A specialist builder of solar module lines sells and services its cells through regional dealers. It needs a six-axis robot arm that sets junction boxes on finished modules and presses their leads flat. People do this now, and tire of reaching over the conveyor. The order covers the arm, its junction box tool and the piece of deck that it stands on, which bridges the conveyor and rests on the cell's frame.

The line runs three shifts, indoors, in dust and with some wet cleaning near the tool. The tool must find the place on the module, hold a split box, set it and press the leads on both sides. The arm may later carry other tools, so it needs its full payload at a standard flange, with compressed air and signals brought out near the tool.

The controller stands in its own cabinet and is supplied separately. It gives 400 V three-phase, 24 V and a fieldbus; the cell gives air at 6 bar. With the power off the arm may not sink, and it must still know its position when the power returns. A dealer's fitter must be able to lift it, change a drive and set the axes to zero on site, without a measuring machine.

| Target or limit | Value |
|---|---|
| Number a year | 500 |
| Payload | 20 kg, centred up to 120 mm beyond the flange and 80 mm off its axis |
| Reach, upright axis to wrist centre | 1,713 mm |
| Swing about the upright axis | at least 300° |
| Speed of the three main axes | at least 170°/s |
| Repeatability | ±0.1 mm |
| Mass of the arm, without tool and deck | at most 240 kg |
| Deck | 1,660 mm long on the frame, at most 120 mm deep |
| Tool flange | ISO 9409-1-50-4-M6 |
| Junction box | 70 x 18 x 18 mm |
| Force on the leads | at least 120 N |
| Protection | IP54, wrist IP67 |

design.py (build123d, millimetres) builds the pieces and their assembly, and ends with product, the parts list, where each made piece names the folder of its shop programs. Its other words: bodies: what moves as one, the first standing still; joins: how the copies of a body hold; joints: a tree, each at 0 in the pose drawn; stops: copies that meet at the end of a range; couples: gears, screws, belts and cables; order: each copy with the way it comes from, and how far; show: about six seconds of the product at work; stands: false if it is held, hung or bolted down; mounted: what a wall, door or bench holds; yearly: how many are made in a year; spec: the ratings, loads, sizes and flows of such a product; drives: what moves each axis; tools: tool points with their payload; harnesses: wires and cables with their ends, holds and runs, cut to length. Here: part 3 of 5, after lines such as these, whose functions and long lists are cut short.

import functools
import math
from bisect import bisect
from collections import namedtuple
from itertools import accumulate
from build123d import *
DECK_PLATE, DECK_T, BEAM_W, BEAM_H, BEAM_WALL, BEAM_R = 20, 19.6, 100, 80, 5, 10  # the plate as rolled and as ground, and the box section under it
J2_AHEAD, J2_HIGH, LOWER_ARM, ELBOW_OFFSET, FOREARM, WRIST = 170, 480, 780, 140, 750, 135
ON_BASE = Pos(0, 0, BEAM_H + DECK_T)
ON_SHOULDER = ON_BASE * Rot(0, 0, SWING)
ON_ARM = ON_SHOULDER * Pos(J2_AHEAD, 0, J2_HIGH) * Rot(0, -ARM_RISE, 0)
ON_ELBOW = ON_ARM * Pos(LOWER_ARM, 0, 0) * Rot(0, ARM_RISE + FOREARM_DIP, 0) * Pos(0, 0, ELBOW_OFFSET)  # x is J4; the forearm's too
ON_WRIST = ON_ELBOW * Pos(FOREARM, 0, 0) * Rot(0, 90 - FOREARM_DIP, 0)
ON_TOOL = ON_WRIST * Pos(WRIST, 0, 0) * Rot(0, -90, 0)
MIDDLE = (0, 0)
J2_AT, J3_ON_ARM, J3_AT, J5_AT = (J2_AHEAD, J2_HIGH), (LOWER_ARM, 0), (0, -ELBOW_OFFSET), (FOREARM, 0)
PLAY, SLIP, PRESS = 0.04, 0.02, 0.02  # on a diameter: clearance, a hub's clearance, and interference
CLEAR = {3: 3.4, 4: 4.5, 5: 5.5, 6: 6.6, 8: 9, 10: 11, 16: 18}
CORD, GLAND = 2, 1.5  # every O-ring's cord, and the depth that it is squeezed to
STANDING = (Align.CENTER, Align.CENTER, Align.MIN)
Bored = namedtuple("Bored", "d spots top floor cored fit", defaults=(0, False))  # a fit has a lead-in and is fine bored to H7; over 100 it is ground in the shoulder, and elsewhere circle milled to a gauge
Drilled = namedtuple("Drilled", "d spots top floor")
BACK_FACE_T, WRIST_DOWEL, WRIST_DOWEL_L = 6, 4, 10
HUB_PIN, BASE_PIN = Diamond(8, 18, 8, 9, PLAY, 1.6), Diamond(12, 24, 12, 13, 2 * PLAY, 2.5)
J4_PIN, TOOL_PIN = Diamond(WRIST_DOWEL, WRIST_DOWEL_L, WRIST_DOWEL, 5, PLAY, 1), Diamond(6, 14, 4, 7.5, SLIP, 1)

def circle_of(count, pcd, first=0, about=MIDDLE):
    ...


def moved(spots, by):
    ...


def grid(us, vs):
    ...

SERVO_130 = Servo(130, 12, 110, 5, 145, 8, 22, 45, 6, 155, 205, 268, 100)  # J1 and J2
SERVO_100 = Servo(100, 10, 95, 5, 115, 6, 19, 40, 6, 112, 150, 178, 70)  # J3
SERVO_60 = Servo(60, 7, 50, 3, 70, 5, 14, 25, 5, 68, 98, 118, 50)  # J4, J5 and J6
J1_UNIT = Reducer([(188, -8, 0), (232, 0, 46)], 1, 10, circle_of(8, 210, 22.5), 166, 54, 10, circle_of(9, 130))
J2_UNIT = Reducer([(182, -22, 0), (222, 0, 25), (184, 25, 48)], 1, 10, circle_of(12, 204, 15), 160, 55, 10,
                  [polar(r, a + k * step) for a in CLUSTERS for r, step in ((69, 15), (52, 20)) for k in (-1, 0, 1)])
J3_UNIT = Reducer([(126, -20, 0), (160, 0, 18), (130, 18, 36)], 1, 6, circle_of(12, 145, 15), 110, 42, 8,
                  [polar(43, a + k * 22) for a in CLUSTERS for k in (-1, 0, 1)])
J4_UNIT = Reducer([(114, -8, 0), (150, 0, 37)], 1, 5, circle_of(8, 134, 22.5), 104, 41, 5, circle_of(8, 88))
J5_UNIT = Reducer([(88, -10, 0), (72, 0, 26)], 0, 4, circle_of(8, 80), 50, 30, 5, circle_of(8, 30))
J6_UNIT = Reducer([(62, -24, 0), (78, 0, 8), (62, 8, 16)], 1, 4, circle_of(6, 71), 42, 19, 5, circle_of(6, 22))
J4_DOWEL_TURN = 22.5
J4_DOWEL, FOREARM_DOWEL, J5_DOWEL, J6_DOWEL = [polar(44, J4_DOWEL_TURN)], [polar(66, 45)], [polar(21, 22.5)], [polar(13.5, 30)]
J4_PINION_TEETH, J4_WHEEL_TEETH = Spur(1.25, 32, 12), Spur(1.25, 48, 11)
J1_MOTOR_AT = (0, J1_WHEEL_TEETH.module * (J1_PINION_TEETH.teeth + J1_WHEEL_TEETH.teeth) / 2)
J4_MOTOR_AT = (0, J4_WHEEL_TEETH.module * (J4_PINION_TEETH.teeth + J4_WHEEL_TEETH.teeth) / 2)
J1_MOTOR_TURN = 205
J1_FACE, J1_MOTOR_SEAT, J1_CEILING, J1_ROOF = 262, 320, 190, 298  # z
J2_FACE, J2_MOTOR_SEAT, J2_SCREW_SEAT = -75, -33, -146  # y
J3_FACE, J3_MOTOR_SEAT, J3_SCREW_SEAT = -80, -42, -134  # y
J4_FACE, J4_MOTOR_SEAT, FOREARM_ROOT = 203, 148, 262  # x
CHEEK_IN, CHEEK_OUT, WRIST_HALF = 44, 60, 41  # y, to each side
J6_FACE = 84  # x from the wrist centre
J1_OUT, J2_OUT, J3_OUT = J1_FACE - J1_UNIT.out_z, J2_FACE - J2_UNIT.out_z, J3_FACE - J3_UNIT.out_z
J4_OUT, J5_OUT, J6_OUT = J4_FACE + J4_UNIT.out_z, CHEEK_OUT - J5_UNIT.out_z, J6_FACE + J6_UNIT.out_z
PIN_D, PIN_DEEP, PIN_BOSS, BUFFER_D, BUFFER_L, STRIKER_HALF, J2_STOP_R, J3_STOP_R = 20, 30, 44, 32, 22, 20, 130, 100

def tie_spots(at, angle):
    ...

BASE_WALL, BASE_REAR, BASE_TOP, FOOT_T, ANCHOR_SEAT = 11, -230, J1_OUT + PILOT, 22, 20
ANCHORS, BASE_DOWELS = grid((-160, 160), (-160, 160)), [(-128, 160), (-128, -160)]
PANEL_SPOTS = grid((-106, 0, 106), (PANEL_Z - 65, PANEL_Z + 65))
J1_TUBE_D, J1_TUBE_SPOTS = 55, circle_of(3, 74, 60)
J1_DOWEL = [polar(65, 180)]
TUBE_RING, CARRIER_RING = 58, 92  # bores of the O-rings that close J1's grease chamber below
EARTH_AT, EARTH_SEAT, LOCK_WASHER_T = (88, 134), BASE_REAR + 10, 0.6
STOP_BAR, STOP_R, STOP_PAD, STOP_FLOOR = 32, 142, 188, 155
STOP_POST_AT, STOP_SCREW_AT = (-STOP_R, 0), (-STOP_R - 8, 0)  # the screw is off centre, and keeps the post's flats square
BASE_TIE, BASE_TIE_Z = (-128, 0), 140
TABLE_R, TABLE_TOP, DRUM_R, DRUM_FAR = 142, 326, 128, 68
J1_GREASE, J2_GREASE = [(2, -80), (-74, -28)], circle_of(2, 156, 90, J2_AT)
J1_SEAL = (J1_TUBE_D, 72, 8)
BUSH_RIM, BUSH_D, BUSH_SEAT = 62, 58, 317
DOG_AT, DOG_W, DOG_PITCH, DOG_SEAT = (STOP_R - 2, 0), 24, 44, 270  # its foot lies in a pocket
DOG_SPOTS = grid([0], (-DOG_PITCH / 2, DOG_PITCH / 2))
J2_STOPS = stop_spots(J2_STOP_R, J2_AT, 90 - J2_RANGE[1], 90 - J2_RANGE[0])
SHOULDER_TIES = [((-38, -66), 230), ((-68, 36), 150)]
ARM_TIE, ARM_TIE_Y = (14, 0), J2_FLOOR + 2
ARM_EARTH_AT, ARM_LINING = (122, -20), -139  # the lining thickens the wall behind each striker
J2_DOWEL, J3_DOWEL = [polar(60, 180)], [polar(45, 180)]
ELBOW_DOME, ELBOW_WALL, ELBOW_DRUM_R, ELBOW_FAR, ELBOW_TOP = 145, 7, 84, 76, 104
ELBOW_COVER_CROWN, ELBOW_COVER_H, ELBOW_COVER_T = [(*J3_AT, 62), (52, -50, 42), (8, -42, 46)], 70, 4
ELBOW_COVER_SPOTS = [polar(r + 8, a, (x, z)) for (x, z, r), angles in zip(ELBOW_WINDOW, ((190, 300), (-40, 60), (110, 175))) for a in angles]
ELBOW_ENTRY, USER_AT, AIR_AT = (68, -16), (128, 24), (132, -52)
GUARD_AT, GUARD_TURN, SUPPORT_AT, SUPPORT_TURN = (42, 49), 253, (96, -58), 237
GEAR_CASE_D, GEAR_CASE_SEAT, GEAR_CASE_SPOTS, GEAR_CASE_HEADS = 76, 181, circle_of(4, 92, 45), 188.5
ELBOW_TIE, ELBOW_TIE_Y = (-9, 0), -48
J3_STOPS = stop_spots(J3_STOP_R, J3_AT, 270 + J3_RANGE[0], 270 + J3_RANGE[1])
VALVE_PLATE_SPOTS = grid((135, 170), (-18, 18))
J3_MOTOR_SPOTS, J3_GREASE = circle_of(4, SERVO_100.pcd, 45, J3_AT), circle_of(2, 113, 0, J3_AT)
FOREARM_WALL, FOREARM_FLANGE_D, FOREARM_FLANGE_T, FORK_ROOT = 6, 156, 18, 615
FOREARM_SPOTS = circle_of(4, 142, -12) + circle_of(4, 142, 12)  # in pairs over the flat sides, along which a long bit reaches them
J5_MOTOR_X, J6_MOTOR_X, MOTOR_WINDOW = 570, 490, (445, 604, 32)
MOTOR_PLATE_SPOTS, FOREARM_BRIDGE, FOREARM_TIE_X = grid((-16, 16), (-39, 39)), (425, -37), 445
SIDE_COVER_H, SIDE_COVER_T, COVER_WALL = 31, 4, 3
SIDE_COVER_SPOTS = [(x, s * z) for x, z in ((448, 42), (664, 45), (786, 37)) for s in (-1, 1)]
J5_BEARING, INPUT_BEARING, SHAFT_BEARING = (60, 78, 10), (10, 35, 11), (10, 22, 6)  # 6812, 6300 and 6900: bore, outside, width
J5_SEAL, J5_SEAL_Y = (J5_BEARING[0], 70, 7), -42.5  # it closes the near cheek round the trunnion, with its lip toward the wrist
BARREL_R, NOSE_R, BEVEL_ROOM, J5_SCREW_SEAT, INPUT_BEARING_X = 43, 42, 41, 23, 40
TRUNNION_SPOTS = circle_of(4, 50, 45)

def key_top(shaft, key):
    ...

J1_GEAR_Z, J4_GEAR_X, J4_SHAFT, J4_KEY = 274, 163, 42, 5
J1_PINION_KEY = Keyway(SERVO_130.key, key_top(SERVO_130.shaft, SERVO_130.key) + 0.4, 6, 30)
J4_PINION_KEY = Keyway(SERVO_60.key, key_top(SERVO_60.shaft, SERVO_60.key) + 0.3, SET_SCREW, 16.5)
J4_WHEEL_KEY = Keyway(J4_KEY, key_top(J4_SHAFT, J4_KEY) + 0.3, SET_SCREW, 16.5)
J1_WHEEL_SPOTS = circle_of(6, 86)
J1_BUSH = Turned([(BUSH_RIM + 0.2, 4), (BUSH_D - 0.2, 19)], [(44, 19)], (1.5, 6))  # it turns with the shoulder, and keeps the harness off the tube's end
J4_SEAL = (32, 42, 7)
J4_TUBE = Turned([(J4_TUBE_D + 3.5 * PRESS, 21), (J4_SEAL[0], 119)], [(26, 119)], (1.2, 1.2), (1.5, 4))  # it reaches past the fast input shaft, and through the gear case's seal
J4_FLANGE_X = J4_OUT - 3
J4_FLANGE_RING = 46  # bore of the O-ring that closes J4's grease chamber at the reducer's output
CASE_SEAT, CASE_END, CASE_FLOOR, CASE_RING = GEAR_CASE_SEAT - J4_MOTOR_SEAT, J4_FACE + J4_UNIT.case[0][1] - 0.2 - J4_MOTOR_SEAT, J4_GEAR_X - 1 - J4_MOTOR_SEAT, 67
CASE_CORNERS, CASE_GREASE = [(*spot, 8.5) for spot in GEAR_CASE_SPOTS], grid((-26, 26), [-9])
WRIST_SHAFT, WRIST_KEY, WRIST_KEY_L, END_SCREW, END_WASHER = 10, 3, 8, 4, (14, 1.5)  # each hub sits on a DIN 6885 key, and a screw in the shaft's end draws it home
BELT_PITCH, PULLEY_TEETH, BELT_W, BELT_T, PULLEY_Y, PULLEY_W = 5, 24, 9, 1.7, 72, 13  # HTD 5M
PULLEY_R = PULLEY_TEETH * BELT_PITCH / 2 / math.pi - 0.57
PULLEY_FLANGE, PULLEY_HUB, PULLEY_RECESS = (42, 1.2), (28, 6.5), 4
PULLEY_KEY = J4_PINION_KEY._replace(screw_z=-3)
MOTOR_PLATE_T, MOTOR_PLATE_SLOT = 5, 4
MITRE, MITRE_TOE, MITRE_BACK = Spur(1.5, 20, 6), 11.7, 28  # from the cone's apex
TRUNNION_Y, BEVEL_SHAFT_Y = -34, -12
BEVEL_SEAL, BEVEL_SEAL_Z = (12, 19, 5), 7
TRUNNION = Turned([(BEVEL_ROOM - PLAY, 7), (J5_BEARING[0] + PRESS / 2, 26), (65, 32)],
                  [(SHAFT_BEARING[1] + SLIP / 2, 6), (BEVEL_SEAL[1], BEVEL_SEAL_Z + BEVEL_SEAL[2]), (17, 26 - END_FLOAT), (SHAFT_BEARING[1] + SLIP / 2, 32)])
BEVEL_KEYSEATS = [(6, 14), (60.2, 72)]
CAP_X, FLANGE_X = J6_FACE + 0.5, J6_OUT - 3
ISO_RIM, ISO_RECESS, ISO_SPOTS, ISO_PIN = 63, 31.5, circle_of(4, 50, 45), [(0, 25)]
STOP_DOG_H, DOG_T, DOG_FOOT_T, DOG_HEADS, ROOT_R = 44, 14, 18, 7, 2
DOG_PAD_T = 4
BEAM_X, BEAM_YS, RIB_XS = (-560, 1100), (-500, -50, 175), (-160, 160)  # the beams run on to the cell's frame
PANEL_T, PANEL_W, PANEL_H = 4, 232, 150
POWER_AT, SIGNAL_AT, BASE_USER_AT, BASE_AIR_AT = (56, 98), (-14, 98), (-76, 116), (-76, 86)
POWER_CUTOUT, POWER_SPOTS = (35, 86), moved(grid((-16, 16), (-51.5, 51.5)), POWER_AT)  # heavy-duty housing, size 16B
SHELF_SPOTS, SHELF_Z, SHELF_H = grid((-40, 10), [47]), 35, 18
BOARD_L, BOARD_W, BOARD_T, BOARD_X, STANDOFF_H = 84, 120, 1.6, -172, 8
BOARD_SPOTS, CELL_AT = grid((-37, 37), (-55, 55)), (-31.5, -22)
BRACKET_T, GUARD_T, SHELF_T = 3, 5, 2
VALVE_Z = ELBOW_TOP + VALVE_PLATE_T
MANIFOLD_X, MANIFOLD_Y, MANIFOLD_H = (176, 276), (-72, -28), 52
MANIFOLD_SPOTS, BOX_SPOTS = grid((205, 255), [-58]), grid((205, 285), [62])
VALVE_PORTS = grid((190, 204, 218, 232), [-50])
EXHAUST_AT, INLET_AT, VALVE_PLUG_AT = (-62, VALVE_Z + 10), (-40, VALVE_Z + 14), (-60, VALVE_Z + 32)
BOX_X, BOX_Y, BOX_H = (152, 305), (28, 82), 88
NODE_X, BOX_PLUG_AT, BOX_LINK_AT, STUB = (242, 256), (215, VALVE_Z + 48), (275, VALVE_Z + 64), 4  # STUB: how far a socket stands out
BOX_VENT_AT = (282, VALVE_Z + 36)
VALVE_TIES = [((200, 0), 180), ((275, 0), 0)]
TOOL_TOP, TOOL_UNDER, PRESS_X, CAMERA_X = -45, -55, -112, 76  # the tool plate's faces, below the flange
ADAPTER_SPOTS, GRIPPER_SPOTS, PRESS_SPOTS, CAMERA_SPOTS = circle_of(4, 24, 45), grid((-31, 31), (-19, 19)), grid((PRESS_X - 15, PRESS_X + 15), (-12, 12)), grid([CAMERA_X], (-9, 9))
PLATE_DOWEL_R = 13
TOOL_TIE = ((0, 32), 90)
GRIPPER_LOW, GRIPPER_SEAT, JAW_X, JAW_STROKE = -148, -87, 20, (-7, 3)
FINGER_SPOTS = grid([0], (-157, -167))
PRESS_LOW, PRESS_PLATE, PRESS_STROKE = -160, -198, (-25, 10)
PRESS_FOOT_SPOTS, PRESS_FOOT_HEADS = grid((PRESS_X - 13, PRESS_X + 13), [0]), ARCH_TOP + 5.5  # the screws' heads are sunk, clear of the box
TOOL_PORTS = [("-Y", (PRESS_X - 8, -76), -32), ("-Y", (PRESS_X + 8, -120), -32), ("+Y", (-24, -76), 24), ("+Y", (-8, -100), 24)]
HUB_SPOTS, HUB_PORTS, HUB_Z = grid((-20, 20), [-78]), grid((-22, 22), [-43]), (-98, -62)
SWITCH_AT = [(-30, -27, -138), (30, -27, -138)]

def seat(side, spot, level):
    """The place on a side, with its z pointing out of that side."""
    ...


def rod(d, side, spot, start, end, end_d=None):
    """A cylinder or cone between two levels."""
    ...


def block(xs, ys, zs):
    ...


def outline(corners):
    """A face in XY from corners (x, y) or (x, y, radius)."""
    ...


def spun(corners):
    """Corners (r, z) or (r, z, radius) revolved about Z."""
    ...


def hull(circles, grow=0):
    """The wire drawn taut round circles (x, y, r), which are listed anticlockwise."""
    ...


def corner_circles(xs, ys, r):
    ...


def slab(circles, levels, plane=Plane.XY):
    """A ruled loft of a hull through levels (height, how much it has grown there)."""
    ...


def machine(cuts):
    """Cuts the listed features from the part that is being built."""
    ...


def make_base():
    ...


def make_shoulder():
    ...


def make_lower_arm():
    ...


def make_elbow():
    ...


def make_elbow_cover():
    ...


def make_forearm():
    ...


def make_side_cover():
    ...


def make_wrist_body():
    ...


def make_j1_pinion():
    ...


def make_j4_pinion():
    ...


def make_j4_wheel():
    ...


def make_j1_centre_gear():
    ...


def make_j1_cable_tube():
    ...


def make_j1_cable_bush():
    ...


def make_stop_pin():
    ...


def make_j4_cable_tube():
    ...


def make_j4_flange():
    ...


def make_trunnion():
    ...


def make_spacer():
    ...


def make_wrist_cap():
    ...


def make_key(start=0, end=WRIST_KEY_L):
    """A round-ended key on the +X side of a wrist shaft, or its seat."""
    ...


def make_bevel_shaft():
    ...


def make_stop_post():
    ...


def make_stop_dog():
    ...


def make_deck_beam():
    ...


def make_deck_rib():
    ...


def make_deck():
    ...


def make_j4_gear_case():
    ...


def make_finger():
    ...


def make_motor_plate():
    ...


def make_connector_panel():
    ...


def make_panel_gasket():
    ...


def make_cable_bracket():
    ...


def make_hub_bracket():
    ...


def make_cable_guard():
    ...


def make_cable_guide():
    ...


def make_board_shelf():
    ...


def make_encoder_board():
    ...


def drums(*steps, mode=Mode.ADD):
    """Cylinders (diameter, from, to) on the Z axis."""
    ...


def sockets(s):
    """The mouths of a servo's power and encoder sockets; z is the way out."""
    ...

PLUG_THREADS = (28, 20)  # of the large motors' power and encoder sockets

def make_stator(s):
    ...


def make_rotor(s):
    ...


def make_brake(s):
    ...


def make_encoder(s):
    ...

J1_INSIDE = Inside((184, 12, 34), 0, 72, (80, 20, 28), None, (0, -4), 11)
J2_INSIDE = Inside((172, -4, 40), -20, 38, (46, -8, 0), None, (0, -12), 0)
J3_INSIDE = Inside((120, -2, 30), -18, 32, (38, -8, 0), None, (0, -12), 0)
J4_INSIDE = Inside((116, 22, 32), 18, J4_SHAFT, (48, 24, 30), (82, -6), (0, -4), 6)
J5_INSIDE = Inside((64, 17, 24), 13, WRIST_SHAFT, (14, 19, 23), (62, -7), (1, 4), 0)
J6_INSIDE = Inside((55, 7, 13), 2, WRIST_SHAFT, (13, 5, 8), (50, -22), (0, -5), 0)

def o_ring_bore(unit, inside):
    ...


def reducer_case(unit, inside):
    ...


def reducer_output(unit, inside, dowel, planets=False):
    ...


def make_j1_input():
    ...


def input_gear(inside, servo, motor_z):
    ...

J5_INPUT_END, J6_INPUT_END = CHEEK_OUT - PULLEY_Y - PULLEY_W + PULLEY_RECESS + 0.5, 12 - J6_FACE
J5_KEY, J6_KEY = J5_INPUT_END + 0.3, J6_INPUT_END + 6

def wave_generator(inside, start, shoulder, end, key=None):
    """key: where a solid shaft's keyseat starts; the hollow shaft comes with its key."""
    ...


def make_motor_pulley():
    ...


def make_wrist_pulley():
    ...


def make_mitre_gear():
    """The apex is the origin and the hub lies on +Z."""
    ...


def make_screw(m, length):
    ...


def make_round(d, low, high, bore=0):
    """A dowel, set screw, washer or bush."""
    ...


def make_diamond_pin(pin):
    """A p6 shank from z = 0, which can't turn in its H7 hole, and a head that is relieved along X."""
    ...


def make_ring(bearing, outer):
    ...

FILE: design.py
def make_lip_seal(bore, outside, width):
    r, big = bore / 2, outside / 2
    rim, lip = min(1.5, 0.25 * (big - r)), min(2.2, 0.45 * (big - r))
    with BuildPart() as p:
        add(spun([(big - rim, 0), (big, 0), (big, width), (r + 0.6, width), (r - 0.1, 2), (r + 0.8, 1), (r + lip, 1), (r + lip, width - 1.5), (big - rim, width - 1.5)]))
    return p.part


def make_o_ring(bore):
    with BuildPart() as p:
        Torus((bore + CORD) / 2, CORD / 2)
    return p.part


def hexagon(across, low, high):
    extrude(Plane.XY.offset(low) * outline(circle_of(6, across / math.cos(math.pi / 6))), high - low, dir=(0, 0, 1))


def make_standoff():
    with BuildPart() as p:
        hexagon(5.5, 0, STANDOFF_H)
        drums((3, 0, STANDOFF_H), mode=Mode.SUBTRACT)
    return p.part


# ---------------------------------------------------------------- connectors and fittings: z = 0 is the face that they sit on
HOOD_END, SIGNAL_END, USER_END, MOTOR_PLUG_END, SOCKET_BACK, UNION_END, FITTING_END, ELBOW_RISE = 128, 92, 62, 52, -22, 20, 18, 14


def make_power_socket():
    with BuildPart() as p:
        add(slab(corner_circles((-21.5, 21.5), (-56.5, 56.5), 4), [(0, 0), (4, 0)]))
        add(slab(corner_circles((-21.5, 21.5), (-46.5, 46.5), 5), [(4, 0), (28, 0)]))
        add(block((-16.5, 16.5), (-40, 40), (-12, 0)))
        machine({"+Z": [Drilled(CLEAR[4], moved(POWER_SPOTS, (-POWER_AT[0], -POWER_AT[1])), 4, 0)]})
    return p.part


def make_power_hood():
    with BuildPart() as p:
        add(slab(corner_circles((-21.5, 21.5), (-46.5, 46.5), 8), [(28, 0), (88, -1), (96, -5)]))
        for x, y in grid((-1, 1), (-1, 1)):  # locking levers
            add([block((22 * x, 25 * x), (26 * y, 38 * y), (12, 52)), rod(7, "+X", (32 * y, 42), 20 * x, 27 * x)])
    return p.part


def make_power_gland():
    with BuildPart() as p:
        hexagon(34, 96, 103)
        hexagon(34, 107, 121)
        drums((30, 103, 107), (27, 121, HOOD_END))
    return p.part


def round_socket(thread, coupling):
    with BuildPart() as p:
        hexagon(max(thread, coupling) + 3, 0, 5)
        drums((thread, -8, 0), (thread - 4, SOCKET_BACK, -8), (coupling, 5, 15))
    return p.part


def round_plug(coupling, mouth, end, angled=False):
    """Screwed on its socket from z = mouth; an angled one ends along +X."""
    d = coupling + 5
    with BuildPart() as p:
        drums((d, mouth, mouth + 14))
        if angled:
            add([rod(d - 2, "+Z", MIDDLE, mouth + 14, mouth + 28), rod(d - 3, "+X", (0, mouth + 20), 0, end - 12), rod(d - 4, "+X", (0, mouth + 20), end - 12, end, d - 8)])
        else:
            drums((d - 4, mouth + 14, end - 16), (0.6 * d, end - 6, end))
            hexagon(d - 3, end - 16, end - 6)
        drums((coupling, mouth, mouth + 10), mode=Mode.SUBTRACT)
    return p.part


def push_in(thread, hose, end, angled=False, through=False):
    d = hose + 5
    with BuildPart() as p:
        hexagon(max(thread + 3, d - 1), 0, 5)
        drums((thread, -0.5 * thread - 1.5, 0), *[(d, SOCKET_BACK, -5)] * through, (d, 5, ELBOW_RISE + d / 2 + 1 if angled else end))
        if angled:
            add(rod(d - 1, "+X", (0, ELBOW_RISE), 0, end))
            add(rod(0.4 * hose, "+X", (0, ELBOW_RISE), 0, end), mode=Mode.SUBTRACT)
        drums((hose / 2, SOCKET_BACK, ELBOW_RISE + 2 if angled else end), mode=Mode.SUBTRACT)
    return p.part


def make_silencer():
    with BuildPart() as p:
        hexagon(13, 0, 5)
        add([rod(10, "+Z", MIDDLE, -6, 0), rod(12, "+Z", MIDDLE, 5, 24, 8)])
    return p.part


GROMMET_BORE = 21


def make_grommet():
    with BuildPart() as p:
        drums((48.3, -9, 0), (55, 0, 4))
        drums((GROMMET_BORE, -9, 4), mode=Mode.SUBTRACT)
    return p.part


def make_tie_mount():
    with BuildPart() as p:
        Box(28, 28, 2, align=STANDING)
        Box(14, 10, 6, align=STANDING)
        add(block((-3, 3), (-5, 5), (2, 4)), mode=Mode.SUBTRACT)
    return p.part


# ---------------------------------------------------------------- bought pneumatics and sensors; *_TAPS are their tapped holes
MANIFOLD_TAPS = {"-Z": [Drilled(5, MANIFOLD_SPOTS, VALVE_Z, VALVE_Z + 9)], "+Z": [Drilled(5, VALVE_PORTS, VALVE_Z + MANIFOLD_H, VALVE_Z + MANIFOLD_H - 6)],
                 "-X": [Drilled(10, [EXHAUST_AT, INLET_AT], MANIFOLD_X[0], MANIFOLD_X[0] + 9)], "+X": [Drilled(10, [EXHAUST_AT], MANIFOLD_X[1], MANIFOLD_X[1] - 9)]}
BOX_TAPS = {"-Z": [Drilled(5, BOX_SPOTS, VALVE_Z, VALVE_Z + 9)]}
GRIPPER_TAPS = {"-Y": [Drilled(4, HUB_SPOTS, -24, -14)], "+Y": [Drilled(5, [p[1] for p in TOOL_PORTS[2:]], 24, 18)]}
JAW_TAPS = {"+X": [Drilled(4, FINGER_SPOTS, 5, -5)]}
PRESS_TAPS = {"+Z": [Drilled(5, PRESS_SPOTS, TOOL_UNDER, TOOL_UNDER - 12)], "-Y": [Drilled(5, [p[1] for p in TOOL_PORTS[:2]], -32, -26)]}
PRESS_ROD_TAPS = {"-Z": [Drilled(5, PRESS_FOOT_SPOTS, PRESS_PLATE, PRESS_PLATE + 10)]}
CAMERA_TAPS = {"+Z": [Drilled(5, CAMERA_SPOTS, TOOL_UNDER, TOOL_UNDER - 12)]}


def make_valve_manifold():
    with BuildPart() as p:
        add(block(MANIFOLD_X, MANIFOLD_Y, (VALVE_Z, VALVE_Z + 23)))
        for (a, _), (b, _) in (VALVE_PORTS[:2], VALVE_PORTS[2:]):  # two 5/2 valves with their coils
            add([block((a - 6.5, b + 6.5), (-62, -30), (VALVE_Z + 23, VALVE_Z + MANIFOLD_H)), block((a - 4, b + 4), (-78, -62), (VALVE_Z + 27, VALVE_Z + 47))])
        add([block(NODE_X, (-70, -34), (VALVE_Z + 23, VALVE_Z + 42)), rod(12, "+X", VALVE_PLUG_AT, NODE_X[1], NODE_X[1] + STUB)])  # bus node
        machine(MANIFOLD_TAPS)
    return p.part


def make_terminal_box():
    with BuildPart() as p:
        add(slab(corner_circles(BOX_X, BOX_Y, 6), [(VALVE_Z + z, grow) for z, grow in ((0, -1), (BOX_H - 19, 0), (BOX_H - 18, -0.8), (BOX_H - 17, 0), (BOX_H - 2, -0.4), (BOX_H, -2))]))
        add([rod(8, "-Y", spot, BOX_Y[0] + 2, BOX_Y[0] - STUB) for spot in (BOX_PLUG_AT, BOX_LINK_AT)])
        add(rod(16, "-Y", BOX_VENT_AT, BOX_Y[0] + 2, BOX_Y[0] - STUB, 14))  # vent plug
        machine(BOX_TAPS)
    return p.part


def make_gripper():
    with BuildPart() as p:
        add(slab(corner_circles((-38, 38), (-24, 24), 3), [(GRIPPER_LOW, 0), (TOOL_UNDER, 0)]))
        for s in (-1, 1):  # T-slots
            xs = (s * (JAW_X - 10 + JAW_STROKE[0]), s * (JAW_X + 10 + JAW_STROKE[1]))
            add([block(xs, (-14.03, 14.03), (GRIPPER_LOW + 4.97, GRIPPER_LOW + 13.03)), block(xs, (-10.03, 10.03), (GRIPPER_LOW, GRIPPER_LOW + 5))], mode=Mode.SUBTRACT)
        add([block((x - 3, x + 3), (y - 3, y + 3), (z, z + 24)) for x, y, z in SWITCH_AT])  # reed switches
        machine({**GRIPPER_TAPS, "-Z": [Bored(7.6, GRIPPER_SPOTS, GRIPPER_LOW, GRIPPER_SEAT), Drilled(CLEAR[4], GRIPPER_SPOTS, GRIPPER_SEAT, TOOL_UNDER)]})
    return p.part


def make_jaw():
    with BuildPart() as p:
        add([block((-10, 10), (-14, 14), (GRIPPER_LOW + 5, GRIPPER_LOW + 13)), block((-5, 5), (-10, 10), (GRIPPER_LOW - 25, GRIPPER_LOW + 5))])
        machine(JAW_TAPS)
    return p.part


PISTON_Z, GUIDE_RODS = (-138, -128), grid([PRESS_X], (-22, 22))


def make_press_cylinder():
    with BuildPart() as p:
        add(slab(corner_circles((PRESS_X - 22, PRESS_X + 22), (-32, 32), 3), [(PRESS_LOW, 0), (TOOL_UNDER, 0)]))
        add([block((PRESS_X + x * 19, PRESS_X + x * 23), (y - 2, y + 2), (PRESS_LOW, TOOL_UNDER)) for x, y in grid((-1, 1), (-20, 0, 20))], mode=Mode.SUBTRACT)
        machine({"-Z": [Drilled(10 + PLAY, [(PRESS_X, 0), *GUIDE_RODS], PRESS_LOW, PISTON_Z[0]), Drilled(10 + PLAY, GUIDE_RODS, PRESS_LOW, -75),
                        Drilled(20 + PLAY, [(PRESS_X, 0)], PISTON_Z[0] - PRESS_STROKE[1], PISTON_Z[1] - PRESS_STROKE[0])], **PRESS_TAPS})
    return p.part


def make_press_rod():
    with BuildPart() as p:
        add(block((PRESS_X - 20, PRESS_X + 20), (-31, 31), (PRESS_PLATE, PRESS_PLATE + 10)))
        add([rod(10, "+Z", spot, PRESS_PLATE + 10, -105) for spot in GUIDE_RODS])
        add([rod(10, "+Z", (PRESS_X, 0), PRESS_PLATE + 10, PISTON_Z[0]), rod(20, "+Z", (PRESS_X, 0), *PISTON_Z)])
        machine(PRESS_ROD_TAPS)
    return p.part


def make_camera():
    with BuildPart() as p:
        add(block((CAMERA_X - 15, CAMERA_X + 15), (-15, 15), (-102, TOOL_UNDER)))
        add(rod(28, "+Z", (CAMERA_X, 0), -120, -102))
        add(slab(corner_circles((CAMERA_X - 22, CAMERA_X + 22), (-28, 28), 4), [(-172, 0), (-118, 0)]))  # ring light
        machine({**CAMERA_TAPS, "-Z": [Drilled(30, [(CAMERA_X, 0)], -172, -135)]})
    return p.part


def make_sensor_hub():
    with BuildPart() as p:
        add(slab(corner_circles((-38, 38), HUB_Z, 5), [(24, 0), (50, 0), (52, -2)], Plane.XZ))
        add([rod(8, "+Z", port, HUB_Z[0] - STUB, HUB_Z[1] + STUB) for port in HUB_PORTS])
        machine({"-Y": [Drilled(CLEAR[4], HUB_SPOTS, -52, -24)]})
    return p.part


# ---------------------------------------------------------------- where the pieces sit
def turned_by(angle):
    return Rot(0, 0, angle)


AT_J1_UNIT = ON_BASE * seat("-Z", MIDDLE, J1_FACE)
AT_J1_CASE = ON_SHOULDER * seat("-Z", MIDDLE, J1_FACE)
AT_J2_CASE, AT_J2_OUT = ON_SHOULDER * seat("-Y", J2_AT, J2_FACE), ON_ARM * seat("-Y", MIDDLE, J2_FACE)
AT_J3_CASE, AT_J3_OUT = ON_ELBOW * seat("-Y", J3_AT, J3_FACE), ON_ARM * seat("-Y", J3_ON_ARM, J3_FACE)
AT_J4_UNIT = ON_ELBOW * seat("+X", MIDDLE, J4_FACE)
AT_J5_CASE, AT_J5_OUT = ON_ELBOW * seat("-Y", J5_AT, CHEEK_OUT), ON_WRIST * seat("-Y", MIDDLE, CHEEK_OUT)
AT_J6_UNIT = ON_WRIST * seat("+X", MIDDLE, J6_FACE)
AT_J1_PINION = ON_SHOULDER * seat("+Z", J1_MOTOR_AT, J1_GEAR_Z - 1) * turned_by(90)
AT_J1_WHEEL = ON_SHOULDER * turned_by(90)
AT_J4_PINION = ON_ELBOW * seat("-X", J4_MOTOR_AT, J4_GEAR_X + J4_PINION_TEETH.width)
J4_WHEEL_TURN = turned_by(180 / J4_WHEEL_TEETH.teeth)
AT_J4_WHEEL = ON_ELBOW * seat("+X", MIDDLE, J4_GEAR_X) * J4_WHEEL_TURN
MOTORS = {
    "J1": (SERVO_130, ON_SHOULDER * seat("-Z", J1_MOTOR_AT, J1_MOTOR_SEAT) * turned_by(-J1_MOTOR_TURN)),
    "J2": (SERVO_130, ON_SHOULDER * seat("-Y", J2_AT, J2_MOTOR_SEAT) * turned_by(-90)),
    "J3": (SERVO_100, ON_ELBOW * seat("-Y", J3_AT, J3_MOTOR_SEAT) * turned_by(90)),
    "J4": (SERVO_60, ON_ELBOW * seat("+X", J4_MOTOR_AT, J4_MOTOR_SEAT) * turned_by(180)),
    "J5": (SERVO_60, ON_ELBOW * seat("+Y", (J5_MOTOR_X, 0), CHEEK_OUT)),
    "J6": (SERVO_60, ON_ELBOW * seat("-Y", (J6_MOTOR_X, 0), -CHEEK_OUT) * turned_by(180)),
}
AT_LARGE, AT_MIDDLE, AT_SMALL = ([place for s, place in MOTORS.values() if s is size] for size in (SERVO_130, SERVO_100, SERVO_60))
AT_LARGE_ROTORS = [AT_J1_PINION * seat("-Z", MIDDLE, J1_MOTOR_SEAT - J1_GEAR_Z + 1), AT_LARGE[1]]
AT_SMALL_ROTORS = [AT_SMALL[0] * turned_by(180), *AT_SMALL[1:]]
AT_MOTOR_PULLEYS = [place * Pos(0, 0, PULLEY_Y - CHEEK_OUT) for place in AT_SMALL[1:]]
AT_WRIST_PULLEYS = [ON_ELBOW * seat("-Y", J5_AT, PULLEY_Y + PULLEY_W), ON_WRIST * seat("+Y", MIDDLE, -PULLEY_Y - PULLEY_W)]
J6_INPUT_TURN = turned_by(180 / MITRE.teeth)
AT_MITRES = [ON_WRIST * seat("-Y", MIDDLE, 0), ON_WRIST * seat("+X", MIDDLE, 0) * J6_INPUT_TURN]
AT_TRUNNION = ON_WRIST * seat("-Y", MIDDLE, TRUNNION_Y)
AT_SHAFT_BEARINGS = [AT_TRUNNION * Pos(0, 0, z) for z in (0, TRUNNION.outside[-1][1] - SHAFT_BEARING[2])]
AT_J5_BEARING, AT_INPUT_BEARING = ON_WRIST * seat("+Y", MIDDLE, -CHEEK_OUT), ON_WRIST * seat("+X", MIDDLE, INPUT_BEARING_X)
AT_SPACERS = [AT_MITRES[k] * Pos(0, 0, z) for k, z in ((0, MITRE_BACK), (0, PULLEY_Y - 6), (1, MITRE_BACK), (1, MITRE_BACK + 6))]
AT_BEVEL_SHAFT = ON_WRIST * seat("-Y", MIDDLE, BEVEL_SHAFT_Y)
AT_KEYS = [*(AT_BEVEL_SHAFT * Pos(0, 0, start) for start, _ in BEVEL_KEYSEATS), AT_J5_CASE * Pos(0, 0, J5_KEY), AT_J6_UNIT * J6_INPUT_TURN * Pos(0, 0, J6_KEY)]
AT_END_WASHERS = [place * seat("-Z", MIDDLE, z) for places, z in ((AT_WRIST_PULLEYS, PULLEY_RECESS), (AT_MITRES, MITRE_TOE)) for place in places]
AT_GEAR_CASE, AT_DOG = ON_ELBOW * seat("+X", MIDDLE, J4_MOTOR_SEAT), ON_SHOULDER * seat("-Z", DOG_AT, DOG_SEAT)
AT_HUB_BRACKET = ON_ARM * seat("-Y", ARM_TIE, ARM_TIE_Y)
AT_EARTHS = [ON_BASE * seat("-X", EARTH_AT, EARTH_SEAT), ON_ARM * seat("-Y", ARM_EARTH_AT, ARM_LINING)]
AT_PANEL = ON_BASE * seat("+X", MIDDLE, BASE_REAR - PANEL_T)
AT_POWER, AT_SIGNAL, AT_BASE_USER, AT_BASE_AIR = (ON_BASE * seat("-X", spot, BASE_REAR - PANEL_T) for spot in (POWER_AT, SIGNAL_AT, BASE_USER_AT, BASE_AIR_AT))
AT_USER, AT_AIR = ON_ELBOW * seat("-Y", USER_AT, J3_FACE), ON_ELBOW * seat("-Y", AIR_AT, J3_FACE) * turned_by(112)
AT_INLET = ON_ELBOW * seat("-X", INLET_AT, MANIFOLD_X[0])
AT_VALVE_PORTS = [ON_ELBOW * seat("+Z", spot, VALVE_Z + MANIFOLD_H) for spot in VALVE_PORTS]
AT_TOOL_PORTS = [ON_TOOL * seat(*port) * turned_by(90 if port[0] == "-Y" else 180) for port in TOOL_PORTS]
AT_GROMMET = ON_ELBOW * seat("-Y", ELBOW_ENTRY, J3_FACE)
AT_GUARD, AT_GUIDE = (ON_ELBOW * seat("-Y", spot, J3_FACE) * turned_by(a) for spot, a in ((GUARD_AT, GUARD_TURN), (SUPPORT_AT, SUPPORT_TURN)))
AT_TABLE_TIES = [ON_SHOULDER * seat("+Z", at, J1_MOTOR_SEAT) * turned_by(a) for at, a in SHOULDER_TIES]
BRACKETS = [("base", ON_BASE * seat("-Z", BASE_TIE, BASE_TIE_Z)), *[("shoulder", place) for place in AT_TABLE_TIES],
            ("elbow", ON_ELBOW * seat("+Y", ELBOW_TIE, ELBOW_TIE_Y) * turned_by(180)),
            *[("elbow", ON_ELBOW * seat("+Z", at, VALVE_Z) * turned_by(a)) for at, a in VALVE_TIES],
            ("flange", ON_TOOL * seat("+Z", TOOL_TIE[0], TOOL_TOP) * turned_by(TOOL_TIE[1]))]
AT_TIE_MOUNTS = [ON_BASE * Pos(x, y) * turned_by(a) for x, y, a in ((-360, -268, 0), (-140, -272, 0), (228, 0, 88), (240, 170, 85))]
BOARD_Z = SHELF_Z + SHELF_T + STANDOFF_H
BOARD_POSTS = moved(BOARD_SPOTS, (BOARD_X, 0))


def on(frame, side, spots, level):
    return [frame * seat(side, spot, level) for spot in spots]


def foot_screws(*places, t=BRACKET_T):
    return [p for place in places for p in on(place, "+Z", tie_spots(MIDDLE, 0), t)]


def motor_screws(axis, body_name, length):
    s, place = MOTORS[axis]
    return body_name, s.m, length, on(place, "-Z", circle_of(4, s.pcd, 45), -s.plate)


def case_screws(unit, inside, place, body_name, length):
    return body_name, unit.case_m, length, on(place, "+Z", unit.case_spots, unit.case[unit.flange][2] - inside.sunk)


# ISO 4762 screws, of class 12.9 in the joints: body, thread, length and places
# They and the set screws go in with threadlocker, the earth screw dry; it is not listed as a join
# Threadlocker cracks PC and PC-ABS: the screws of the three covers and of the terminal box take neutral silicone instead, and the covers' are tightened to 0.3 N m
SCREWS = {
    "Anchor bolt": ("base", 16, 40, on(ON_BASE, "+Z", ANCHORS, ANCHOR_SEAT + 3)),
    "Stop post screw": ("base", 8, 30, on(ON_BASE, "-Z", [STOP_SCREW_AT], BASE_TIE_Z)),
    "Stop dog screw": ("shoulder", 10, 25, on(AT_DOG, "+Z", DOG_SPOTS, DOG_HEADS)),
    "Tube screw": ("base", 5, 14, on(ON_BASE, "-Z", J1_TUBE_SPOTS, J1_CEILING - 5)),
    "Panel screw": ("base", 5, 12, on(AT_PANEL, "-Z", PANEL_SPOTS, 0)),
    "Earth screw": ("base", 5, 8, on(AT_EARTHS[0], "+Z", [MIDDLE], LOCK_WASHER_T)),  # the ring lug under it takes no room
    "Socket screw": ("base", 4, 8, on(AT_PANEL, "-Z", POWER_SPOTS, -4)),
    "Shelf screw": ("base", 4, 6, on(AT_PANEL, "+Z", SHELF_SPOTS, PANEL_T + SHELF_T)),
    "Standoff screw": ("base", 3, 5, on(ON_BASE, "-Z", BOARD_POSTS, SHELF_Z)),
    "Board screw": ("base", 3, 5, on(ON_BASE, "+Z", BOARD_POSTS, BOARD_Z + BOARD_T)),
    "Base bracket screw": ("base", 5, 10, foot_screws(BRACKETS[0][1])),
    "J1 carrier screw": ("base", 10, 35, on(ON_BASE, "-Z", J1_UNIT.out_spots, J1_CEILING)),
    "J1 case screw": case_screws(J1_UNIT, J1_INSIDE, AT_J1_CASE, "shoulder", 50),
    "Centre gear screw": ("J1 input", 5, 20, on(AT_J1_WHEEL, "+Z", J1_WHEEL_SPOTS, J1_GEAR_Z + 12)),
    "J1 motor screw": motor_screws("J1", "shoulder", 25),
    "Shoulder bracket screw": ("shoulder", 5, 10, foot_screws(*AT_TABLE_TIES)),
    "J2 motor screw": motor_screws("J2", "shoulder", 25),
    "J2 case screw": case_screws(J2_UNIT, J2_INSIDE, AT_J2_CASE, "shoulder", 40),
    "J2 hub screw": ("lower arm", 10, 30, on(ON_ARM, "-Y", J2_UNIT.out_spots, J2_SCREW_SEAT)),
    "Arm bracket screw": ("lower arm", 5, 10, foot_screws(AT_HUB_BRACKET)),
    "Arm earth screw": ("lower arm", 5, 8, on(AT_EARTHS[1], "+Z", [MIDDLE], LOCK_WASHER_T)),
    "J3 hub screw": ("lower arm", 8, 25, on(ON_ARM, "-Y", moved(J3_UNIT.out_spots, J3_ON_ARM), J3_SCREW_SEAT)),
    "J3 case screw": case_screws(J3_UNIT, J3_INSIDE, AT_J3_CASE, "elbow", 30),
    "J3 motor screw": motor_screws("J3", "elbow", 20),
    "J4 motor screw": motor_screws("J4", "elbow", 16),
    "Gear case screw": ("elbow", 5, 20, on(ON_ELBOW, "+X", GEAR_CASE_SPOTS, GEAR_CASE_HEADS)),
    "Elbow bracket screw": ("elbow", 5, 12, foot_screws(BRACKETS[3][1])),
    "J4 case screw": case_screws(J4_UNIT, J4_INSIDE, AT_J4_UNIT, "elbow", 45),
    "Guard screw": ("elbow", 5, 14, foot_screws(AT_GUARD, AT_GUIDE, t=GUARD_T)),
    "Elbow cover screw": ("elbow", 4, 12, on(ON_ELBOW, "+Y", ELBOW_COVER_SPOTS, ELBOW_FAR + ELBOW_COVER_T)),
    "J4 output screw": ("forearm", 5, 20, on(ON_ELBOW, "+X", J4_UNIT.out_spots, J4_FLANGE_X + 14)),
    "Forearm screw": ("forearm", 6, 30, on(ON_ELBOW, "+X", FOREARM_SPOTS, FOREARM_ROOT + FOREARM_FLANGE_T)),
    "J5 motor screw": motor_screws("J5", "forearm", 12),
    "J6 motor screw": motor_screws("J6", "forearm", 12),
    "Motor plate screw": ("forearm", 4, 14, [p for place in AT_SMALL[1:] for p in on(place, "+Z", MOTOR_PLATE_SPOTS, MOTOR_PLATE_T)]),
    "J5 case screw": ("forearm", 4, 20, on(AT_J5_CASE, "-Z", J5_UNIT.case_spots, J5_UNIT.case[0][1])),

    "Side cover screw": ("forearm", 4, 12, [p for side, s in (("-Y", -1), ("+Y", 1)) for p in on(ON_ELBOW, side, SIDE_COVER_SPOTS, s * (CHEEK_OUT + SIDE_COVER_T))]),
    "J5 output screw": ("wrist", 5, 16, on(ON_WRIST, "-Y", J5_UNIT.out_spots, J5_SCREW_SEAT)),
    "Trunnion screw": ("wrist", 4, 30, on(AT_TRUNNION, "+Z", TRUNNION_SPOTS, 27)),
    "J5 end screw": ("J5 input", END_SCREW, 10, [AT_END_WASHERS[0] * Pos(0, 0, END_WASHER[1])]),
    "Bevel end screw": ("J6 bevel shaft", END_SCREW, 10, [place * Pos(0, 0, END_WASHER[1]) for place in AT_END_WASHERS[1:3]]),
    "J6 end screw": ("J6 input", END_SCREW, 10, [AT_END_WASHERS[3] * Pos(0, 0, END_WASHER[1])]),
    "Cap screw": ("wrist", 4, 30, on(ON_WRIST, "+X", J6_UNIT.case_spots, CAP_X + 17.5)),
    "Flange screw": ("flange", 5, 25, on(ON_WRIST, "+X", J6_UNIT.out_spots, FLANGE_X + 20)),
    "Valve plate screw": ("elbow", 5, 14, on(ON_ELBOW, "+Z", VALVE_PLATE_SPOTS, VALVE_Z)),
    "Valve screw": ("elbow", 5, 12, on(ON_ELBOW, "-Z", MANIFOLD_SPOTS + BOX_SPOTS, ELBOW_TOP)),
    "Valve bracket screw": ("elbow", 5, 8, foot_screws(BRACKETS[4][1], BRACKETS[5][1])),
    "Adapter screw": ("flange", 6, 16, on(ON_TOOL, "-Z", ISO_SPOTS, -8)),
    "Tool plate screw": ("flange", 5, 16, on(ON_TOOL, "-Z", ADAPTER_SPOTS, TOOL_UNDER + 5.5)),
    "Tool screw": ("flange", 5, 20, on(ON_TOOL, "+Z", PRESS_SPOTS + CAMERA_SPOTS, TOOL_TOP)),
    "Gripper screw": ("flange", 4, 40, on(ON_TOOL, "-Z", GRIPPER_SPOTS, GRIPPER_SEAT)),
    "Tool bracket screw": ("flange", 5, 10, foot_screws(BRACKETS[6][1])),
    "Hub screw": ("flange", 4, 35, on(ON_TOOL, "-Y", HUB_SPOTS, -52)),
    "Front finger screw": ("front jaw", 4, 16, on(ON_TOOL, "+X", FINGER_SPOTS, JAW_X + 12)),
    "Rear finger screw": ("rear jaw", 4, 16, on(ON_TOOL, "-X", FINGER_SPOTS, -JAW_X - 12)),
    "Press foot screw": ("press", 5, 12, on(ON_TOOL, "-Z", PRESS_FOOT_SPOTS, PRESS_FOOT_HEADS)),
}
AT_JAWS = [ON_TOOL * turned_by(a) * Pos(JAW_X, 0) for a in (0, 180)]
SMALL_KEY_TOP = key_top(SERVO_60.shaft, SERVO_60.key)
SET_SCREWS = [(AT_J4_PINION, J4_PINION_KEY.screw_z, SMALL_KEY_TOP), (AT_J4_WHEEL, J4_WHEEL_KEY.screw_z, key_top(J4_SHAFT, J4_KEY)),
              *[(place, PULLEY_KEY.screw_z, SMALL_KEY_TOP) for place in AT_MOTOR_PULLEYS]]  # hub, z and the radius that the tip bears on
AT_GREASE_PLUGS = [*on(ON_SHOULDER, "+Z", J1_GREASE, TABLE_TOP - 2), *on(ON_SHOULDER, "+Y", J2_GREASE, J2_MOTOR_SEAT), *on(ON_ELBOW, "+Y", J3_GREASE, J3_MOTOR_SEAT),
                   *on(AT_GEAR_CASE, "-Z", CASE_GREASE, 0), ON_WRIST * seat("+Z", MIDDLE, BARREL_R - 1), ON_WRIST * seat("-Z", MIDDLE, 1 - BARREL_R)]
AT_STOP_PINS = on(ON_SHOULDER, "-Y", J2_STOPS, J2_FACE + PIN_DEEP) + on(ON_ELBOW, "-Y", J3_STOPS, J3_FACE + PIN_DEEP)
AT_WRIST_DOWELS = [*on(ON_ELBOW, "+X", FOREARM_DOWEL, FOREARM_ROOT), *on(ON_WRIST, "+Y", J5_DOWEL, J5_OUT),
                   *on(ON_WRIST, "+X", J6_DOWEL, J6_OUT), *on(ON_TOOL, "+Z", [(PLATE_DOWEL_R, 0)], TOOL_TOP)]
# A keyed punch presses each diamond pin in with its relief toward the joint's axis, or toward the base's round dowel
AT_DOWELS = [*on(ON_BASE, "+Z", J1_DOWEL, J1_OUT - HUB_PIN.shank), *on(ON_ARM, "+Y", J2_DOWEL, J2_OUT - HUB_PIN.shank), *on(ON_ARM, "+Y", moved(J3_DOWEL, J3_ON_ARM), J3_OUT - HUB_PIN.shank)]
AT_BASE_DOWEL, AT_BASE_DIAMOND = on(ON_BASE, "+Z", BASE_DOWELS, -BASE_PIN.shank)
AT_J4_PIN = ON_ELBOW * seat("-X", J4_DOWEL[0], J4_OUT + J4_PIN.shank) * turned_by(-J4_DOWEL_TURN)


def screws(name):
    _, m, length, places = SCREWS[name]
    return [place * make_screw(m, length) for place in places]


def make_belt(motor_x):
    wheels = [(0, 0, PULLEY_R), (FOREARM - motor_x, 0, PULLEY_R)]
    with BuildPart() as p:
        extrude(Face(hull(wheels, BELT_T), [hull(wheels)]), BELT_W / 2, both=True)
    return p.part


if __name__ == "__main__":
    bracket, side_cover, mitre, finger, jaw = make_cable_bracket(), make_side_cover(), make_mitre_gear(), make_finger(), make_jaw()
    motor_pulley, wrist_pulley, motor_plate, spacer = make_motor_pulley(), make_wrist_pulley(), make_motor_plate(), make_spacer()
    assembly = Compound(children=[
        Pos(0, 0, BEAM_H) * make_deck(),  # Bridge deck-1
        *[Pos(0, y, BEAM_H / 2) * make_deck_beam() for y in BEAM_YS],  # Deck beam
        *[Pos(x, 0, BEAM_H / 2) * turned_by(90) * make_deck_rib() for x in RIB_XS],  # Deck rib
        ON_BASE * make_base(),  # Base-1
        AT_BASE_DOWEL * make_round(BASE_PIN.d, 0, BASE_PIN.length),  # Base dowel-1
        AT_BASE_DIAMOND * turned_by(90) * make_diamond_pin(BASE_PIN),  # Base diamond pin-1
        *[p * make_round(30, 0, 3, 17) for p in on(ON_BASE, "+Z", ANCHORS, ANCHOR_SEAT)],  # Anchor washer
        *[p * make_tie_mount() for p in AT_TIE_MOUNTS],  # Tie mount
        ON_BASE * Pos(*STOP_POST_AT, STOP_FLOOR) * make_stop_post(),  # Stop post-1
        ON_BASE * Pos(0, 0, J1_CEILING - 5) * make_j1_cable_tube(),  # J1 cable tube-1
        ON_BASE * Pos(0, 0, J1_CEILING + GLAND / 2) * make_o_ring(TUBE_RING),  # Tube O-ring-1
        ON_BASE * Pos(0, 0, J1_OUT - GLAND / 2) * make_o_ring(CARRIER_RING),  # Carrier O-ring-1
        AT_PANEL * Pos(0, 0, PANEL_T) * make_panel_gasket(),  # Panel gasket-1
        AT_PANEL * make_connector_panel(),  # Connector panel-1
        AT_POWER * make_power_socket(),  # Power socket-1
        AT_POWER * make_power_hood(),  # Power hood-1
        AT_POWER * make_power_gland(),  # Power gland-1
        AT_SIGNAL * round_socket(20, 23),  # Signal socket-1
        AT_SIGNAL * round_plug(23, 5, SIGNAL_END),  # Signal plug-1
        *[p * round_socket(16, 12) for p in (AT_BASE_USER, AT_USER)],  # User socket
        AT_BASE_USER * round_plug(12, 5, USER_END),  # User plug-1
        AT_USER * round_plug(12, 5, USER_END, True),  # Angled user plug-1
        AT_BASE_AIR * push_in(16, 8, UNION_END, through=True),  # Air inlet-1
        AT_AIR * push_in(16, 8, UNION_END, True, True),  # Air outlet-1
        ON_BASE * Pos(BASE_REAR, 0, SHELF_Z) * make_board_shelf(),  # Board shelf-1
        *[p * make_standoff() for p in on(ON_BASE, "+Z", BOARD_POSTS, SHELF_Z + SHELF_T)],  # Standoff
        ON_BASE * Pos(BOARD_X, 0, BOARD_Z) * make_encoder_board(),  # Encoder board-1
        *[p * bracket for _, p in BRACKETS],  # Cable bracket
        AT_J1_CASE * reducer_case(J1_UNIT, J1_INSIDE),  # J1 reducer case-1
        AT_J1_UNIT * reducer_output(J1_UNIT, J1_INSIDE, J1_DOWEL),  # J1 reducer output-1
        AT_J1_WHEEL * seat("-Z", MIDDLE, J1_FACE) * make_j1_input(),  # J1 reducer input-1
        AT_J1_CASE * Pos(0, 0, J1_INSIDE.seal[1]) * make_o_ring(o_ring_bore(J1_UNIT, J1_INSIDE)),  # J1 O-ring-1
        AT_J1_WHEEL * Pos(0, 0, J1_GEAR_Z) * make_j1_centre_gear(),  # J1 centre gear-1
        AT_J1_PINION * make_j1_pinion(),  # J1 pinion-1
        AT_J1_PINION * seat("+X", (0, J1_PINION_KEY.screw_z), key_top(SERVO_130.shaft, SERVO_130.key) + 8) * make_round(6, -8, 0),  # Pinion set screw-1
        ON_SHOULDER * make_shoulder(),  # Shoulder-1
        ON_SHOULDER * Pos(0, 0, J1_ROOF) * make_lip_seal(*J1_SEAL),  # J1 oil seal-1
        ON_SHOULDER * Pos(0, 0, BUSH_SEAT - J1_BUSH.outside[0][1]) * make_j1_cable_bush(),  # J1 cable bush-1
        AT_DOG * make_stop_dog(),  # Stop dog-1
        *[AT_DOG * turned_by(a) * block((-DOG_W / 2, DOG_W / 2), (DOG_T / 2, DOG_T / 2 + DOG_PAD_T), (DOG_FOOT_T + ROOT_R, STOP_DOG_H)) for a in (0, 180)],  # Dog buffer
        *[p * make_stop_pin() for p in AT_STOP_PINS],  # Stop pin
        *[p * make_round(BUFFER_D, PIN_DEEP, PIN_DEEP + BUFFER_L, PIN_D) for p in AT_STOP_PINS],  # Stop buffer
        *[p * make_stator(SERVO_130) for p in AT_LARGE],  # Main motor stator
        *[p * Pos(0, 0, GLAND / 2) * make_o_ring(SERVO_130.spigot) for p in AT_LARGE],  # Main motor O-ring
        *[p * make_rotor(SERVO_130) for p in AT_LARGE_ROTORS],  # Main motor rotor
        *[p * make_brake(SERVO_130) for p in AT_LARGE],  # Main motor brake
        *[p * make_encoder(SERVO_130) for p in AT_LARGE],  # Main motor encoder
        *[p * sockets(SERVO_130)[0] * round_plug(PLUG_THREADS[0], -10, MOTOR_PLUG_END) for p in AT_LARGE],  # Motor plug
        *[p * sockets(SERVO_130)[1] * round_plug(PLUG_THREADS[1], -10, MOTOR_PLUG_END) for p in AT_LARGE],  # Encoder plug
        AT_J2_CASE * reducer_case(J2_UNIT, J2_INSIDE),  # J2 reducer case-1
        AT_J2_OUT * reducer_output(J2_UNIT, J2_INSIDE, J2_DOWEL, True),  # J2 reducer output-1
        AT_J2_CASE * turned_by(-90) * input_gear(J2_INSIDE, SERVO_130, J2_FACE - J2_MOTOR_SEAT),  # J2 reducer input-1
        AT_J2_CASE * Pos(0, 0, J2_INSIDE.seal[1]) * make_o_ring(o_ring_bore(J2_UNIT, J2_INSIDE)),  # J2 O-ring-1
        ON_ARM * make_lower_arm(),  # Lower arm-1
        AT_HUB_BRACKET * make_hub_bracket(),  # Hub bracket-1
        *[p * make_diamond_pin(HUB_PIN) for p in AT_DOWELS],  # Hub dowel
        AT_J3_CASE * reducer_case(J3_UNIT, J3_INSIDE),  # J3 reducer case-1
        AT_J3_OUT * reducer_output(J3_UNIT, J3_INSIDE, J3_DOWEL, True),  # J3 reducer output-1
        AT_J3_CASE * turned_by(90) * input_gear(J3_INSIDE, SERVO_100, J3_FACE - J3_MOTOR_SEAT),  # J3 reducer input-1
        AT_J3_CASE * Pos(0, 0, J3_INSIDE.seal[1]) * make_o_ring(o_ring_bore(J3_UNIT, J3_INSIDE)),  # J3 O-ring-1
        ON_ELBOW * make_elbow(),  # Elbow-1
        ON_ELBOW * seat("-Y", MIDDLE, ELBOW_FAR) * make_elbow_cover(),  # Elbow cover-1
        AT_MIDDLE[0] * make_stator(SERVO_100),  # Elbow motor stator-1
        AT_MIDDLE[0] * Pos(0, 0, GLAND / 2) * make_o_ring(SERVO_100.spigot),  # Elbow motor O-ring-1
        AT_MIDDLE[0] * make_rotor(SERVO_100),  # Elbow motor rotor-1
        AT_MIDDLE[0] * make_brake(SERVO_100),  # Elbow motor brake-1
        AT_MIDDLE[0] * make_encoder(SERVO_100),  # Elbow motor encoder-1
        AT_GROMMET * make_grommet(),  # Grommet-1
        AT_GUARD * make_cable_guard(),  # Cable guard-1
        AT_GUIDE * make_cable_guide(),  # Cable guide-1
        *[p * make_stator(SERVO_60) for p in AT_SMALL],  # Wrist motor stator
        *[p * make_rotor(SERVO_60) for p in AT_SMALL_ROTORS],  # Wrist motor rotor
        *[p * make_brake(SERVO_60) for p in AT_SMALL],  # Wrist motor brake
        *[p * make_encoder(SERVO_60) for p in AT_SMALL],  # Wrist motor encoder
        AT_GEAR_CASE * make_j4_gear_case(),  # J4 gear case-1
        AT_GEAR_CASE * seat("-Z", MIDDLE, CASE_FLOOR) * make_lip_seal(*J4_SEAL),  # J4 oil seal-1
        AT_GEAR_CASE * Pos(0, 0, CASE_END + 0.2 - GLAND / 2) * make_o_ring(CASE_RING),  # Gear case O-ring-1
        AT_SMALL[0] * Pos(0, 0, GLAND / 2) * make_o_ring(SERVO_60.spigot),  # J4 motor O-ring-1
        AT_J4_PINION * make_j4_pinion(),  # J4 pinion-1
        AT_J4_WHEEL * make_j4_wheel(),  # J4 wheel-1
        AT_J4_UNIT * reducer_case(J4_UNIT, J4_INSIDE),  # J4 reducer case-1
        AT_J4_UNIT * reducer_output(J4_UNIT, J4_INSIDE, J4_DOWEL),  # J4 reducer output-1
        AT_J4_UNIT * J4_WHEEL_TURN * wave_generator(J4_INSIDE, J4_GEAR_X - J4_FACE, J4_GEAR_X + 21 - J4_FACE, 39),  # J4 reducer input-1
        AT_J4_UNIT * Pos(0, 0, J4_INSIDE.seal[1]) * make_o_ring(o_ring_bore(J4_UNIT, J4_INSIDE)),  # J4 O-ring-1
        ON_ELBOW * seat("+X", MIDDLE, J4_FLANGE_X) * make_j4_flange(),  # J4 flange-1
        ON_ELBOW * seat("+X", MIDDLE, J4_OUT + GLAND / 2) * make_o_ring(J4_FLANGE_RING),  # J4 flange O-ring-1
        ON_ELBOW * seat("-X", MIDDLE, J4_OUT + GLAND + J4_TUBE.outside[0][1]) * make_j4_cable_tube(),  # J4 cable tube-1
        ON_ELBOW * make_forearm(),  # Forearm-1
        *[p * Pos(0, 0, -WRIST_DOWEL_L / 2) * make_round(WRIST_DOWEL, 0, WRIST_DOWEL_L) for p in AT_WRIST_DOWELS],  # Wrist dowel
        AT_J4_PIN * make_diamond_pin(J4_PIN),  # J4 diamond pin-1
        *[ON_ELBOW * seat(side, MIDDLE, s * CHEEK_OUT) * side_cover for side, s in (("-Y", -1), ("+Y", 1))],  # Side cover
        *[p * motor_plate for p in AT_SMALL[1:]],  # Motor plate
        *[p * motor_pulley for p in AT_MOTOR_PULLEYS],  # Motor pulley
        *[p * wrist_pulley for p in AT_WRIST_PULLEYS],  # Wrist pulley
        AT_MOTOR_PULLEYS[0] * Pos(0, 0, PULLEY_W / 2) * make_belt(J5_MOTOR_X),  # J5 belt-1
        AT_MOTOR_PULLEYS[1] * Pos(0, 0, PULLEY_W / 2) * turned_by(180) * make_belt(J6_MOTOR_X),  # J6 belt-1
        AT_J5_CASE * reducer_case(J5_UNIT, J5_INSIDE),  # J5 reducer case-1
        AT_J5_OUT * reducer_output(J5_UNIT, J5_INSIDE, J5_DOWEL),  # J5 reducer output-1
        AT_J5_CASE * wave_generator(J5_INSIDE, J5_INPUT_END, CHEEK_OUT - PULLEY_Y, 27, J5_KEY),  # J5 reducer input-1
        AT_J5_CASE * Pos(0, 0, J5_INSIDE.seal[1]) * make_o_ring(o_ring_bore(J5_UNIT, J5_INSIDE)),  # J5 O-ring-1
        ON_WRIST * make_wrist_body(),  # Wrist body-1
        AT_TRUNNION * make_trunnion(),  # Trunnion-1
        AT_J5_BEARING * make_ring(J5_BEARING, False),  # J5 bearing inner-1
        AT_J5_BEARING * make_ring(J5_BEARING, True),  # J5 bearing outer-1
        ON_ELBOW * seat("-Y", J5_AT, J5_SEAL_Y) * make_lip_seal(*J5_SEAL),  # J5 oil seal-1
        AT_BEVEL_SHAFT * make_bevel_shaft(),  # Bevel shaft-1
        *[p * make_key() for p in AT_KEYS],  # Shaft key
        AT_TRUNNION * Pos(0, 0, BEVEL_SEAL_Z) * make_lip_seal(*BEVEL_SEAL),  # Bevel oil seal-1
        *[p * make_ring(SHAFT_BEARING, False) for p in AT_SHAFT_BEARINGS],  # Shaft bearing inner
        *[p * make_ring(SHAFT_BEARING, True) for p in AT_SHAFT_BEARINGS],  # Shaft bearing outer
        *[p * spacer for p in AT_SPACERS],  # Spacer
        *[p * mitre for p in AT_MITRES],  # Mitre gear
        *[p * make_round(END_WASHER[0], 0, END_WASHER[1], CLEAR[END_SCREW]) for p in AT_END_WASHERS],  # End washer
        AT_INPUT_BEARING * make_ring(INPUT_BEARING, False),  # Input bearing inner-1
        AT_INPUT_BEARING * make_ring(INPUT_BEARING, True),  # Input bearing outer-1
        AT_J6_UNIT * reducer_case(J6_UNIT, J6_INSIDE),  # J6 reducer case-1
        AT_J6_UNIT * reducer_output(J6_UNIT, J6_INSIDE, J6_DOWEL),  # J6 reducer output-1
        AT_J6_UNIT * J6_INPUT_TURN * wave_generator(J6_INSIDE, J6_INPUT_END, INPUT_BEARING_X + INPUT_BEARING[2] - J6_FACE, 12, J6_KEY),  # J6 reducer input-1
        AT_J6_UNIT * Pos(0, 0, J6_INSIDE.seal[1]) * make_o_ring(o_ring_bore(J6_UNIT, J6_INSIDE)),  # J6 O-ring-1
        ON_WRIST * seat("+X", MIDDLE, CAP_X) * make_wrist_cap(),  # Wrist cap-1
